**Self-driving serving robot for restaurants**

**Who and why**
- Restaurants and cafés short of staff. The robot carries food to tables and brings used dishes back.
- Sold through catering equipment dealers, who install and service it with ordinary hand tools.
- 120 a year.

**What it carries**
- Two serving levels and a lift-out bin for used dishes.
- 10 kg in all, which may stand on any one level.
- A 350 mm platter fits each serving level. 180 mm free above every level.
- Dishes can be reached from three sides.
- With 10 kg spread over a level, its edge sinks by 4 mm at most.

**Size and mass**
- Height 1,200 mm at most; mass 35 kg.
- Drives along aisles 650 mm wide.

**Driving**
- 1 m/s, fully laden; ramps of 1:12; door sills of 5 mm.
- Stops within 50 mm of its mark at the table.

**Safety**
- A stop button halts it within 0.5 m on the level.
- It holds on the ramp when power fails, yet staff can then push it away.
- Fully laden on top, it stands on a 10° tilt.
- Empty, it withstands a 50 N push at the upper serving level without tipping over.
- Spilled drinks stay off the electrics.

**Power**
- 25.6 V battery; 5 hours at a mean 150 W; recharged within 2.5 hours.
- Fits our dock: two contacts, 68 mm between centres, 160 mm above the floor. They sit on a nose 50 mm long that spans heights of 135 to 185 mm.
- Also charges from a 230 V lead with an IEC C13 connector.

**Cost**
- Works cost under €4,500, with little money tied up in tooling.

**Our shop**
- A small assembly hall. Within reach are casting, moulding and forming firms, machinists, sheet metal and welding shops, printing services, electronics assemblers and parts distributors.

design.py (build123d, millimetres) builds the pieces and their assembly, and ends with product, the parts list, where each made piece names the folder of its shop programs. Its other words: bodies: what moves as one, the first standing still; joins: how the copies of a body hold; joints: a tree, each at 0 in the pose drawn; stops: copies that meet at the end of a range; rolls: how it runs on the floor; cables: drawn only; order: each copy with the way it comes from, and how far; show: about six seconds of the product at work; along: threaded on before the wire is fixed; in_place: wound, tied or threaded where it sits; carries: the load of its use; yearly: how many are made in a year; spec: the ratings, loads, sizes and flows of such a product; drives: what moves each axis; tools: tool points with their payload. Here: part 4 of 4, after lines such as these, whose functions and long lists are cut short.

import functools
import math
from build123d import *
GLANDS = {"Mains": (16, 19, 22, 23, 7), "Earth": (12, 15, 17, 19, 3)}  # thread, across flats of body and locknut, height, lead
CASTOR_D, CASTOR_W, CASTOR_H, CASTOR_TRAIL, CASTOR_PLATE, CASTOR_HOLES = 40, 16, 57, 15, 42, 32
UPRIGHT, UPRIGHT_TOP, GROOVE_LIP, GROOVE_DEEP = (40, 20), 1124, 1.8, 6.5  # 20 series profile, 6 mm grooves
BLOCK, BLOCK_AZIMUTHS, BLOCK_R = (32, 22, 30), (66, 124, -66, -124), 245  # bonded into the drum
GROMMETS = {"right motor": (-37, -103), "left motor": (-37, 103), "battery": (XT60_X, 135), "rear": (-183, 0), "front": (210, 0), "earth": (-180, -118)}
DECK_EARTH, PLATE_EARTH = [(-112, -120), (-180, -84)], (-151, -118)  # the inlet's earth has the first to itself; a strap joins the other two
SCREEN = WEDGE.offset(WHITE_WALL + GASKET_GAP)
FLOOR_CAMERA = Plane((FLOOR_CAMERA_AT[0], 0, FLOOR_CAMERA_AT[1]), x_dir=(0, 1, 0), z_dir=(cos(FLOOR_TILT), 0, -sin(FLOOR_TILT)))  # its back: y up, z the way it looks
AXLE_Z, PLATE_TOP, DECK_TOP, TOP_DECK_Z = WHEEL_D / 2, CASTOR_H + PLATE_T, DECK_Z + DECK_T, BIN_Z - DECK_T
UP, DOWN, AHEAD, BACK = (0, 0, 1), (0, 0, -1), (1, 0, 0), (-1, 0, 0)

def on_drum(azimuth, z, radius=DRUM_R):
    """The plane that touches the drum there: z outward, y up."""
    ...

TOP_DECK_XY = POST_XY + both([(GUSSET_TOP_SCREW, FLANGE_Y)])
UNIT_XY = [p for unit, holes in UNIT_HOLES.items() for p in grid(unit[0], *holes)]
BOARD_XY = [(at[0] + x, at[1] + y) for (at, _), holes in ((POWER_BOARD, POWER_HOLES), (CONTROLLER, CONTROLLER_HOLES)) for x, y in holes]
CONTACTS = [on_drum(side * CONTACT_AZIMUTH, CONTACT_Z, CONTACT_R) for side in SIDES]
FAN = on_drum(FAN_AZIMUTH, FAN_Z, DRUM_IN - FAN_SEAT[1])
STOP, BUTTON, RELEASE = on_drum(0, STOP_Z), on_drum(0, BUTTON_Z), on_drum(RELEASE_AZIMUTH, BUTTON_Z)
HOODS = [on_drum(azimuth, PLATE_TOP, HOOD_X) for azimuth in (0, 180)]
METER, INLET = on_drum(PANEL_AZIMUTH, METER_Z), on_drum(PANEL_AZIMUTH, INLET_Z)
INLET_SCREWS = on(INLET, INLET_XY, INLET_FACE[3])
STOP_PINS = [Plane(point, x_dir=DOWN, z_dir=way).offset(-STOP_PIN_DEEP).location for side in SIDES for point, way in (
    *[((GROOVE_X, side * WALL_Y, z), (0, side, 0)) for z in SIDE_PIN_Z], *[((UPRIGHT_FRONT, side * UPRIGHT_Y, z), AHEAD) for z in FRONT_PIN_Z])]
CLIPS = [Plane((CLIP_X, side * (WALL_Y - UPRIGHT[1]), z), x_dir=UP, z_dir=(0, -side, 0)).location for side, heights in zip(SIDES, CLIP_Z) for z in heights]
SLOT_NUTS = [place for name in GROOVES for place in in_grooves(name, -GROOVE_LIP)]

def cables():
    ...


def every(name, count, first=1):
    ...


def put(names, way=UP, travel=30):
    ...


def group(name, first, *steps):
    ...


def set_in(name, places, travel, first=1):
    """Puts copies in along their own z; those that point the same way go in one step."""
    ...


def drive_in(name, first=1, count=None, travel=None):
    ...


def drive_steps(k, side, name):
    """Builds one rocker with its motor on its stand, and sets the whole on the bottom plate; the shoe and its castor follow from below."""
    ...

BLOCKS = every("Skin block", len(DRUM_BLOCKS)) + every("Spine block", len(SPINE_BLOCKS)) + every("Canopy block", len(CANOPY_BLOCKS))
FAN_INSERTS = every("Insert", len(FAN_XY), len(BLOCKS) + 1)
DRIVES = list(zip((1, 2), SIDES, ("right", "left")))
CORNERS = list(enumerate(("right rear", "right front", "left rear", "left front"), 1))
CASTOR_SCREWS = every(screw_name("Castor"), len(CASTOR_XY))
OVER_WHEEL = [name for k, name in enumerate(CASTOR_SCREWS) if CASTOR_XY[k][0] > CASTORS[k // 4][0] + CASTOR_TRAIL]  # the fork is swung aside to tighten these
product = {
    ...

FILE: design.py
    # Rails. Battery: 25.6 V, plugged into the socket in its bay; 30 A fuse on the power board; the power button closes the main relay.
    #   Converter 25.6 V, 10 A fuse: 12 V 8 A, on one lead to the computer (2.9 A) and on another up the left upright to the screen (0.5 A).
    #   Control 25.6 V, 2 A fuse: controller board (3.3 V, also for the cliff sensors), battery meter, fan, and the stop loop.
    #   Stop loop, through the first NC contacts of both stop buttons and the release knob's. Outputs of the controller switch it to the precharge, to the motor relay with the
    #     driver's enable input, and from there to both brakes (0.25 A each). When it opens, or the power goes, the brakes' springs stop and hold the robot;
    #     the stop buttons' second NC contacts tell the controller. The release knob lifts both brakes by Bowden cables, without power, and stays out while the robot is pushed.
    #   Motor 25.6 V, 30 A: through the motor relay, which closes once 22 ohm have charged the rail. With both off the rail is dead; the controller measures it, and so finds a welded contact.
    #   Charge 29.2 V, 15 A, 20 A fuse: from the charger or the dock contacts, each through an ideal diode, so that the contacts are dead off the dock.
    #     A live charger runs the fan and locks precharge, motor relay, enable and brakes, whether the robot is on or off.
    #   Mains 230 V: three cores from the inlet to the charger; the inlet's earth goes to the bare middle deck, and a strap from there to the bottom plate, both 1.5 mm2.
    # Each hub motor: phases, Hall sensors and encoder in one lead to its channel of the motor driver, which the controller commands over CAN; its brake's lead to the power board.
    # The computer feeds and reads both lidars, both depth cameras and the microphone over USB, and drives speaker and antenna.
    "cables": cables(),  # each is drawn from socket to socket, without its plugs and its spare length
    # The leads of inlet and meter are fitted to the drum on the bench, and plugged in above the middle deck.
    # Service: fuses and electrics lie under the screwed-down top deck; the battery is unplugged in its bay, and it and the lidars come out downward;
    # with the battery out a key reaches the motors' screws, and each wheel drops through its well.
    "order": [
        {"put": ["Bottom plate-1"]},
        put(every("Bump stop", 2), UP, 12), *[step for k, side, name in DRIVES for step in drive_steps(k, side, name)],
        *[put([f"Castor {part}-{k}" for part in ("plate", "fork", "wheel")], DOWN) for k, _ in CORNERS],
        put([name for name in CASTOR_SCREWS if name not in OVER_WHEEL], DOWN, CASTOR_H),
        *[{"put": OVER_WHEEL[2 * k - 2:2 * k], "path": [[0, 0, -8], [0, -side * (CASTOR_W + 2), 0], [0, 0, -CASTOR_H]]} for k, side, _ in DRIVES],
        *[step for k in (1, 2) for step in (group(f"wall {k}", f"Side wall-{k}", put(every("Wall nut", 4, 4 * k - 3), UP, 5), put(every("Wall nut", 4, 4 * k + 5), DOWN, 5)), put(f"@wall {k}"))],
        *drive_in("Wall"), put("Battery socket-1", (0, 1, 0), 12), *drive_in("Socket"),
        put(every("Cliff sensor", 2)), *drive_in("Floor", 1, 4), put(every("Lidar hood", 2), UP, 60), *drive_in("Floor", 5), *set_in("Hood grommet", [hood.location for hood in HOODS], 6),
        put("Earth washer-1"), put("Earth terminal-1"), *drive_in("Earth", 1, 1),
        group("deck", "Middle deck-1", put(every("Board standoff", len(BOARD_XY)) + every("Deck nut", len(UNIT_XY + DECK_EARTH)), DOWN, 12), put(every("Grommet", len(GROMMETS))),
              put(every("Battery pad", 2), DOWN)),
        put("@deck", UP, 80), put(every("Post", 4), UP, 12), put(every("Column screw", 2), UP, 14),
        put("Computer-1, Motor driver-1, Charger-1, Converter-1"), *drive_in("Unit"), put("Power board-1, Controller board-1"), *drive_in("Board"),
        *[step for k, _, name in DRIVES for step in (group(f"{name} gusset", f"{name.title()} gusset-1", put(f"Gusset nut-{k}", DOWN, 5)), put(f"@{name} gusset"))],
        *drive_in("Deck"),
        group("battery", "Battery hatch-1", put("Battery-1", UP, 45)), put("@battery", DOWN, 150), *drive_in("Hatch"),
        *[step for k, side, name in DRIVES for step in (
            group(f"{name} upright", f"Upright-{k}", put([f"Slot nut-{n}" for n, place in enumerate(SLOT_NUTS, 1) if place.position.Y * side > 0], UP, UPRIGHT_TOP - DECK_TOP),
                  *set_in("Stop pin", STOP_PINS[5 * k - 5:5 * k], 15, 5 * k - 4)),
            put(f"@{name} upright", UP, 140))],
        *drive_in("Gusset"), *set_in("Cable clip", CLIPS, 10),
        *[group(block.lower().replace("-", " "), block, put(f"Insert-{k}", BACK if "Spine" in block else DOWN, 8)) for k, block in enumerate(BLOCKS, 1)],
        group("inlet frame", "Inlet frame-1", put(every("Inlet insert", 2), -INLET.z_dir, 60),
              *[step for name in GLANDS for step in (put(f"{name} gland nut-1", INLET.z_dir, 60), put(f"{name} gland-1", UP, 10))]),
        group("inlet", "Mains inlet-1", put(every("Receptacle", 3), -INLET.z_dir, 10)),
        group("fan", "Fan seat-1", put(FAN_INSERTS, -FAN.z_dir, 8), put("Fan-1", -FAN.z_dir), put("Fan guard-1", -FAN.z_dir), *drive_in("Fan")),
        group("floor camera", "Camera seat-1", put("Depth camera-2", FLOOR_CAMERA.z_dir, 50), *drive_in("Sensor", 5)),
        group("drum", "Drum-1", put("@inlet frame", -INLET.z_dir), put("@fan", -FAN.z_dir), put("@floor camera", BACK), put("Seam strap-1", BACK), put("Bin seal-1", UP, 60),
              *[put(f"Wheel bulge-{k}", (0, side, 0)) for k, side, _ in DRIVES],
              *[put(f"@skin block {k}", -on_drum(azimuth, 0).z_dir) for k, azimuth in enumerate(BLOCK_AZIMUTHS, 1)],
              put("Contact block-1", BACK), *[put(f"Charging contact-{k}", contact.z_dir) for k, contact in enumerate(CONTACTS, 1)],
              *drive_in("Contact"), *[put(f"{name}-{k}", -contact.z_dir) for name in ("Ring terminal", "Terminal washer") for k, contact in enumerate(CONTACTS, 1)], *drive_in("Terminal", travel=25),
              put("Emergency stop body-1, Emergency stop head-1", BACK), put("Emergency stop nut-1", AHEAD), put("Emergency stop contacts-1", AHEAD),
              put("Power button-1", BACK, 40), put("Power button nut-1", AHEAD, 40),
              put("Brake release body-1", -RELEASE.z_dir), put("Brake release nut-1", RELEASE.z_dir), put("Brake release knob-1", RELEASE.z_dir),
              put("Battery meter-1", METER.z_dir), put("@inlet", INLET.z_dir, 45),
              *set_in("Inlet screw", INLET_SCREWS, 18)),
        put("@drum", UP, UPRIGHT_TOP), put(every("Skin washer", 4), DOWN), *drive_in("Drum"),
        put(every("Earth washer", 2, 2)), put(every("Earth terminal", 2, 2)), *drive_in("Earth", 2),
        group("top deck", "Top deck-1", {"put": ["Deck seal-1"], "in_place": "wound"}),
        put("@top deck", UP, 90), put(every("Top deck screw", len(TOP_DECK_XY)), UP, 14), group("bin", "Bin-1", put("Bin grip-1", AHEAD)), put("@bin", UP, 90),
        group("audio", "Cross member-1", put(every("Speaker nut", 4), BACK, 5), put("Speaker-1, Microphone-1", AHEAD), *drive_in("Speaker"), *drive_in("Sensor", 1, 2)),
        group("camera", "Cross member-2", put("Depth camera-1", AHEAD), *drive_in("Sensor", 3, 2)),
        put("@audio", AHEAD), put("@camera", AHEAD), *drive_in("Cross member"),
        put("Screen bracket-1", AHEAD), *drive_in("Screen bracket"),
        put("Touch screen-1", -SCREEN.z_dir), *drive_in("Screen"), put("Screen gasket-1", -SCREEN.z_dir),
        group("bracket", "Canopy bracket-1", put(every("Bracket nut", 2), UP, 5), put(every("Liner standoff", 2), DOWN, 10)),
        put("@bracket", UP, 80), *drive_in("Canopy bracket"),
        *[put(every("Tray arm", 2, 2 * k - 1), (0, side, 0)) for k, side, _ in DRIVES], *drive_in("Tray arm"),
        group("white skin", "Outer spine-1", put("Seam strap-2", BACK), put("Canopy top-1"), *[put(f"@spine block {k}", BACK) for k in range(1, 5)],
              *[put(f"@canopy block {k}", DOWN) for k in (1, 2)], put("Antenna-1", DOWN),
              put("Emergency stop body-2, Emergency stop head-2", AHEAD), put("Emergency stop nut-2", BACK), put("Emergency stop contacts-2", BACK)),
        {"put": ["@white skin"], "path": [[0, 0, 4], [350, 0, 0]]},
        put(every("Skin washer", 4, 5), BACK), *drive_in("Spine"), put(every("Skin washer", 2, 9), DOWN), *drive_in("Canopy", travel=120),
        group("black spine", "Inner spine-1", put("Foot seal-1", DOWN), put("Tray seal-1", BACK)), group("liner", "Canopy liner-1", put("Tray seal-2", BACK)),
        put("@black spine", BACK, 420), put("@liner", BACK, 420), *drive_in("Skin"), *drive_in("Liner"),
        *[step for k in (1, 2) for step in (group(f"tray {k}", f"Tray top-{k}", put(f"Tray underside-{k}", DOWN), {"put": [f"Rim bead-{k}"], "in_place": "poured"}), put(f"@tray {k}", BACK, 420))],
        *drive_in("Tray"),
        *[step for k in (1, 2) for step in (group(f"lidar {k}", f"Lidar plate-{k}", put(f"Lidar-{k}"), *drive_in("Lidar", 4 * k - 3, 4)), put(f"@lidar {k}", DOWN, 60))],
        *drive_in("Lidar plate"),
    ],
    "show": [
        {"move": {"roll": -400}, "seconds": 1.5},
        {"move": {f"{name} swivel": 180 for _, name in CORNERS}, "seconds": 0.8},
        {"move": {"roll": 700}, "seconds": 3.5},
    ],
    "spec": {"size": [None, None, 1200], "grams": 35000, "volts": 25.6, "watts": 150, "run_hours": 5},
}
